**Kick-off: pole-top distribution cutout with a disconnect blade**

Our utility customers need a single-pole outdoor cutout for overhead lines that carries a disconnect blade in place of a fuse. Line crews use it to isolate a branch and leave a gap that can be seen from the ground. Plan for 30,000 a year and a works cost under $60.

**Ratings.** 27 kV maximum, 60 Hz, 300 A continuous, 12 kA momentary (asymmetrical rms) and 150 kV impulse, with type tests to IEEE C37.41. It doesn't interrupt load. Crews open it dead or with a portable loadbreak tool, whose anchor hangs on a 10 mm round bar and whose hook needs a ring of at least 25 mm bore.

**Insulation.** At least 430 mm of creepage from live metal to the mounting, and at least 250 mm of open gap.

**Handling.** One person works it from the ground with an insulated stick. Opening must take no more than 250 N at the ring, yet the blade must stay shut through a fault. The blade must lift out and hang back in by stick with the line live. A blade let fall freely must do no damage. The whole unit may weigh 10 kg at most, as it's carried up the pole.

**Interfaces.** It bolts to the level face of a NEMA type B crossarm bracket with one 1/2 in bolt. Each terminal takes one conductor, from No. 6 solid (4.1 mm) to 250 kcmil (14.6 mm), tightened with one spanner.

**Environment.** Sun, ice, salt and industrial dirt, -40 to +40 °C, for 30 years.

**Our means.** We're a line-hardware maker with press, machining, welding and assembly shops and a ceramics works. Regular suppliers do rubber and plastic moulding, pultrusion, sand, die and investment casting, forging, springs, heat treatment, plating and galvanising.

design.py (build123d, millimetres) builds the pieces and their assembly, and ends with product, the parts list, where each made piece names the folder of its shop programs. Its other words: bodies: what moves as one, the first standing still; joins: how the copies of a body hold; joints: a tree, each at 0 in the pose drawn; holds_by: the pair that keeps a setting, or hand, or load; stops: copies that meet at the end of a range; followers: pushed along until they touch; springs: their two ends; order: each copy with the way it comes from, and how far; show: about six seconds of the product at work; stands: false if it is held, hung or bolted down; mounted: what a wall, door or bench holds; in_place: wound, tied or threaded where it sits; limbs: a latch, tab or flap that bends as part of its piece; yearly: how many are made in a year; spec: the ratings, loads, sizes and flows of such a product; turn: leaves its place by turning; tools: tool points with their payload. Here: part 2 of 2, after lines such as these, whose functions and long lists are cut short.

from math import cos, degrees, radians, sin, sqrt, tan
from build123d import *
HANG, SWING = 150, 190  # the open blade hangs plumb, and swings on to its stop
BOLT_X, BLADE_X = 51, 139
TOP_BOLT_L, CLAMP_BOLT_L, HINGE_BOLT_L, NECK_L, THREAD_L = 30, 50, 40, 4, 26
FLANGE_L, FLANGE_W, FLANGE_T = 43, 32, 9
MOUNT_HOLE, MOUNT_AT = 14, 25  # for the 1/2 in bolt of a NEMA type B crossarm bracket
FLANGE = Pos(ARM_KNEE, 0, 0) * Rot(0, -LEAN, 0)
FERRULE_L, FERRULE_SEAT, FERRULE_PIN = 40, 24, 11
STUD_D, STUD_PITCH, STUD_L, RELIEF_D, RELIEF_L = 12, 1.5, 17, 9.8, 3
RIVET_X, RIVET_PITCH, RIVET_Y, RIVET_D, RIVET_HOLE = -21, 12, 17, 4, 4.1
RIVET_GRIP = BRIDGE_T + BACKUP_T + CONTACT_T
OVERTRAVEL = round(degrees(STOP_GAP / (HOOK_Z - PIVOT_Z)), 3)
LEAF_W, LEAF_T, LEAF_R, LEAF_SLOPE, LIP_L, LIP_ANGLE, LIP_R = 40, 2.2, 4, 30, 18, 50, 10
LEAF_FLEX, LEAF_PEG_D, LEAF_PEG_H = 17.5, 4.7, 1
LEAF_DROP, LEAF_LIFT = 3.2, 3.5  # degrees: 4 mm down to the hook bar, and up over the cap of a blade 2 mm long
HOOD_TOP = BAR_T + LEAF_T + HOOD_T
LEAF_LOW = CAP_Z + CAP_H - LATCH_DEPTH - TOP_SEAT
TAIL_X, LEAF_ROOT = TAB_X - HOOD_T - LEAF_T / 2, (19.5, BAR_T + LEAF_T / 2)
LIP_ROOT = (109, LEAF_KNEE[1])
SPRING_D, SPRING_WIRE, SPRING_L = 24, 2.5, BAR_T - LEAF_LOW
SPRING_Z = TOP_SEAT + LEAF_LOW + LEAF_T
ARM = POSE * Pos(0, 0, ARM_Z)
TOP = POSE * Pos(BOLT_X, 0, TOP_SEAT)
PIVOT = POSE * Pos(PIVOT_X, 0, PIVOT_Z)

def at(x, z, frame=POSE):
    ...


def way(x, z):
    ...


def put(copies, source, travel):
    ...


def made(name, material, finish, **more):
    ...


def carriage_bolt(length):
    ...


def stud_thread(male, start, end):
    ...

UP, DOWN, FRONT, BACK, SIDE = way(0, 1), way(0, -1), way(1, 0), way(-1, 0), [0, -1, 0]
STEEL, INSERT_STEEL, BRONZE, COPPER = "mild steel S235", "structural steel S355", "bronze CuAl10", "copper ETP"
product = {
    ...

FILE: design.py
    "pieces": {
        **made("Insulator", "porcelain", "#b9bbbb glaze"),
        **made("Centre insert", INSERT_STEEL, "zinc steel"),
        **made("End insert", "steel C45", "zinc steel"),  # quenched and tempered: the lower one takes the blow of the falling blade
        **made("Centre cement", "cement", "#55585f plastic"),
        **made("End cement", "cement", "#55585f plastic"),
        **made("Hook bar", STEEL, "zinc steel"),
        **made("Hooks", STEEL, "zinc steel"),
        **made("Contact leaf", COPPER, "silver"),  # hard-rolled strip, whose temper the grade leaves out
        **made("Spring", "stainless steel 304", "stainless steel"),
        **made("Hood", STEEL, "zinc steel"),
        **made("Hinge", BRONZE, "bronze"),
        # Mill-hardened C17510, 50% IACS; drawn rigid, each finger presses with 75 N and closes 1.5 as the cam leaves
        **made("Lower contact", "beryllium copper", "silver"),
        **made("Backup leaf", "stainless spring steel 301", "stainless steel", flexible=True),
        **made("Terminal strap", COPPER, "tin"),
        **made("Stop bracket", STEEL, "zinc steel"),
        **made("Clamp body", BRONZE, "tin"),
        **made("Clamp keeper", BRONZE, "tin"),
        **made("Trunnion", BRONZE, "silver"),
        **made("Blade tube", COPPER, "copper"),
        **made("Ferrule", "bronze CuSn12", "bronze", threads=stud_thread(False, FERRULE_SEAT, FERRULE_L)),
        **made("Contact cap", "brass C360", "silver", threads=stud_thread(True, -RELIEF_L, -STUD_L)),
        "Top bolt": {"bought": f"ISO4017 M10x{TOP_BOLT_L}", "finish": "zinc steel"},
        "Hinge bolt": carriage_bolt(HINGE_BOLT_L),
        "Clamp bolt": carriage_bolt(CLAMP_BOLT_L),
        "Lock washer": {"bought": "conical spring washer DIN 6796 M10", "material": "stainless steel", "finish": "stainless steel"},
        "Nut": {"bought": "ISO4032 M10", "finish": "zinc steel"},
        # The rivets are bought 18 long with one head, and are named and drawn as set
        "Rivet": {"bought": f"RIVET {RIVET_D}x{RIVET_GRIP:g}", "material": "copper", "finish": "copper"},
        "Cross pin": {"bought": "coiled spring pin ISO 8750 5x30", "material": "stainless steel", "finish": "stainless steel"},
    },
    "bodies": {"frame": ["Insulator-1"], "blade": ["Trunnion-1", "Blade tube-1", "Ferrule-1", "Contact cap-1", "Cross pin-1", "Cross pin-2"]},
    "joins": [
        # The cement keys round the spades and into the cavities' fired-on sand, whose grains are not drawn
        *[[f"{kind} cement-{n}", other, "glue"] for kind, n in (("Centre", 1), ("End", 1), ("End", 2)) for other in ("Insulator-1", f"{kind} insert-{n}")],
        ["Hooks-1", "Hook bar-1", "weld"],  # MIG, before galvanising
        # Tin-silver solder, sweated in one heat in a length jig, makes and seals the blade's three current joints; pins and thread carry the load
        ["Blade tube-1", "Trunnion-1", "solder"], ["Blade tube-1", "Ferrule-1", "solder"], ["Contact cap-1", "Ferrule-1", "solder"],
        ["Cross pin-1", "Trunnion-1", "press"], ["Cross pin-2", "Ferrule-1", "press"],
        ["Cross pin-1", "Blade tube-1", "press"], ["Cross pin-2", "Blade tube-1", "press"],
    ],
    # The pivots lie on the floors of open pockets, and lift out between 130 and 170 degrees
    "joints": [{"name": "swing", "type": "hinge", "on": "frame", "moves": "blade", "at": at(0, 0, PIVOT), "axis": [0, 1, 0],
                "range": [-OVERTRAVEL, SWING], "holds_by": ["latch", "Contact cap-1"]}],
    # The leaf bends along its whole length, not about one line
    "limbs": [{"name": "latch", "of": "Contact leaf-1", "box": [[LEAF_FLEX, -LEAF_W, LEAF_LOW - 1], [LIP_ROOT[0] + LIP_L, LEAF_W, HOOD_TOP]],
               "at": at(LEAF_FLEX, LEAF_ROOT[1], TOP), "axis": [0, -1, 0], "range": [-LEAF_DROP, LEAF_LIFT]}],
    "followers": [{"joint": "latch", "between": ["latch", "Contact cap-1"], "toward": -1}],
    "stops": [{"joint": "swing", "at": -OVERTRAVEL, "between": ["Ferrule-1", "Hooks-1"]},
              {"joint": "swing", "at": SWING, "between": ["Trunnion-1", "Stop bracket-1"]},
              {"joint": "latch", "at": -LEAF_DROP, "between": ["latch", "Hook bar-1"]}],
    "springs": [{"copy": "Spring-1", "from": ["latch", at(BLADE_X, SPRING_Z)], "to": ["frame", at(BLADE_X, SPRING_Z + SPRING_L)]}],
    "order": [
        {"put": ["Insulator-1"]},
        put("Centre insert-1", BACK, 70), {"put": ["Centre cement-1"], "in_place": "poured"},
        put("End insert-1", UP, 80), {"put": ["End cement-1"], "in_place": "poured"},
        put("End insert-2", DOWN, 80), {"put": ["End cement-2"], "in_place": "poured"},
        {"group": "hook", "steps": [{"put": ["Hook bar-1"]}, put("Hooks-1", FRONT, 30)]},
        put("@hook", UP, 100), put("Contact leaf-1", UP, 50), put("Spring-1", UP, 30), put("Hood-1", UP, 70),
        put("Lock washer-1", SIDE, 40), put("Nut-1", SIDE, 40), put("Top bolt-1", UP, 45),
        {"group": "hinge", "steps": [
            {"put": ["Lower contact-1"]}, put("Backup leaf-1, Backup leaf-2", FRONT, 40), put("Hinge-1", UP, 70),
            put("Rivet-1, Rivet-2, Rivet-3, Rivet-4", UP, 20)]},
        put("@hinge", DOWN, 40), put("Terminal strap-1", DOWN, 70), put("Stop bracket-1", DOWN, 70),
        put("Lock washer-2", FRONT, 40), put("Nut-2", FRONT, 40), put("Hinge bolt-1", DOWN, 41),
        # The clamps leave the works shut; their bolts' spare thread lets them open for the conductor
        put("Clamp bolt-1, Clamp bolt-2", FRONT, 55), put("Clamp body-1, Clamp body-2", BACK, 55), put("Clamp keeper-1, Clamp keeper-2", BACK, 50),
        put("Lock washer-3, Lock washer-4", BACK, 35), put("Nut-3, Nut-4", BACK, 35),
        {"group": "blade", "steps": [
            {"put": ["Trunnion-1"]}, put("Blade tube-1", UP, 40), put("Ferrule-1", UP, 60),
            put("Contact cap-1", UP, 25), put("Cross pin-1, Cross pin-2", SIDE, 40)]},
        {"put": ["@blade"], "turn": {"at": at(0, 0, PIVOT), "axis": [0, 1, 0], "angle": HANG}, "path": [way(0, 19), way(5.5, 14), way(0, 7), way(80, 40)]},
    ],
    "show": [{"move": {"swing": HANG}, "seconds": 3}, {"move": {"swing": 0}, "seconds": 3}],
    "stands": False,
    "mounted": ["Centre insert-1"],
    # The 12 kA are momentary and asymmetrical rms (20 kA peak), carried but never broken; the blade is opened off load and lifted out by stick
    "spec": {"volts": 27000, "amps": 300, "hz": 60, "ka": 12, "bil_kv": 150, "watts_lost": 18, "cooling": "AN", "grams": 8750,
             "mates": [["Centre insert-1", "crossarm bracket, type B", at(-MOUNT_AT, -FLANGE_T / 2, ARM * FLANGE), [0, 0, -1]]],
             "swap": {"pull": UP, "grip": "Trunnion-1", "release": "swing", "live": True, "tools": True}},
}
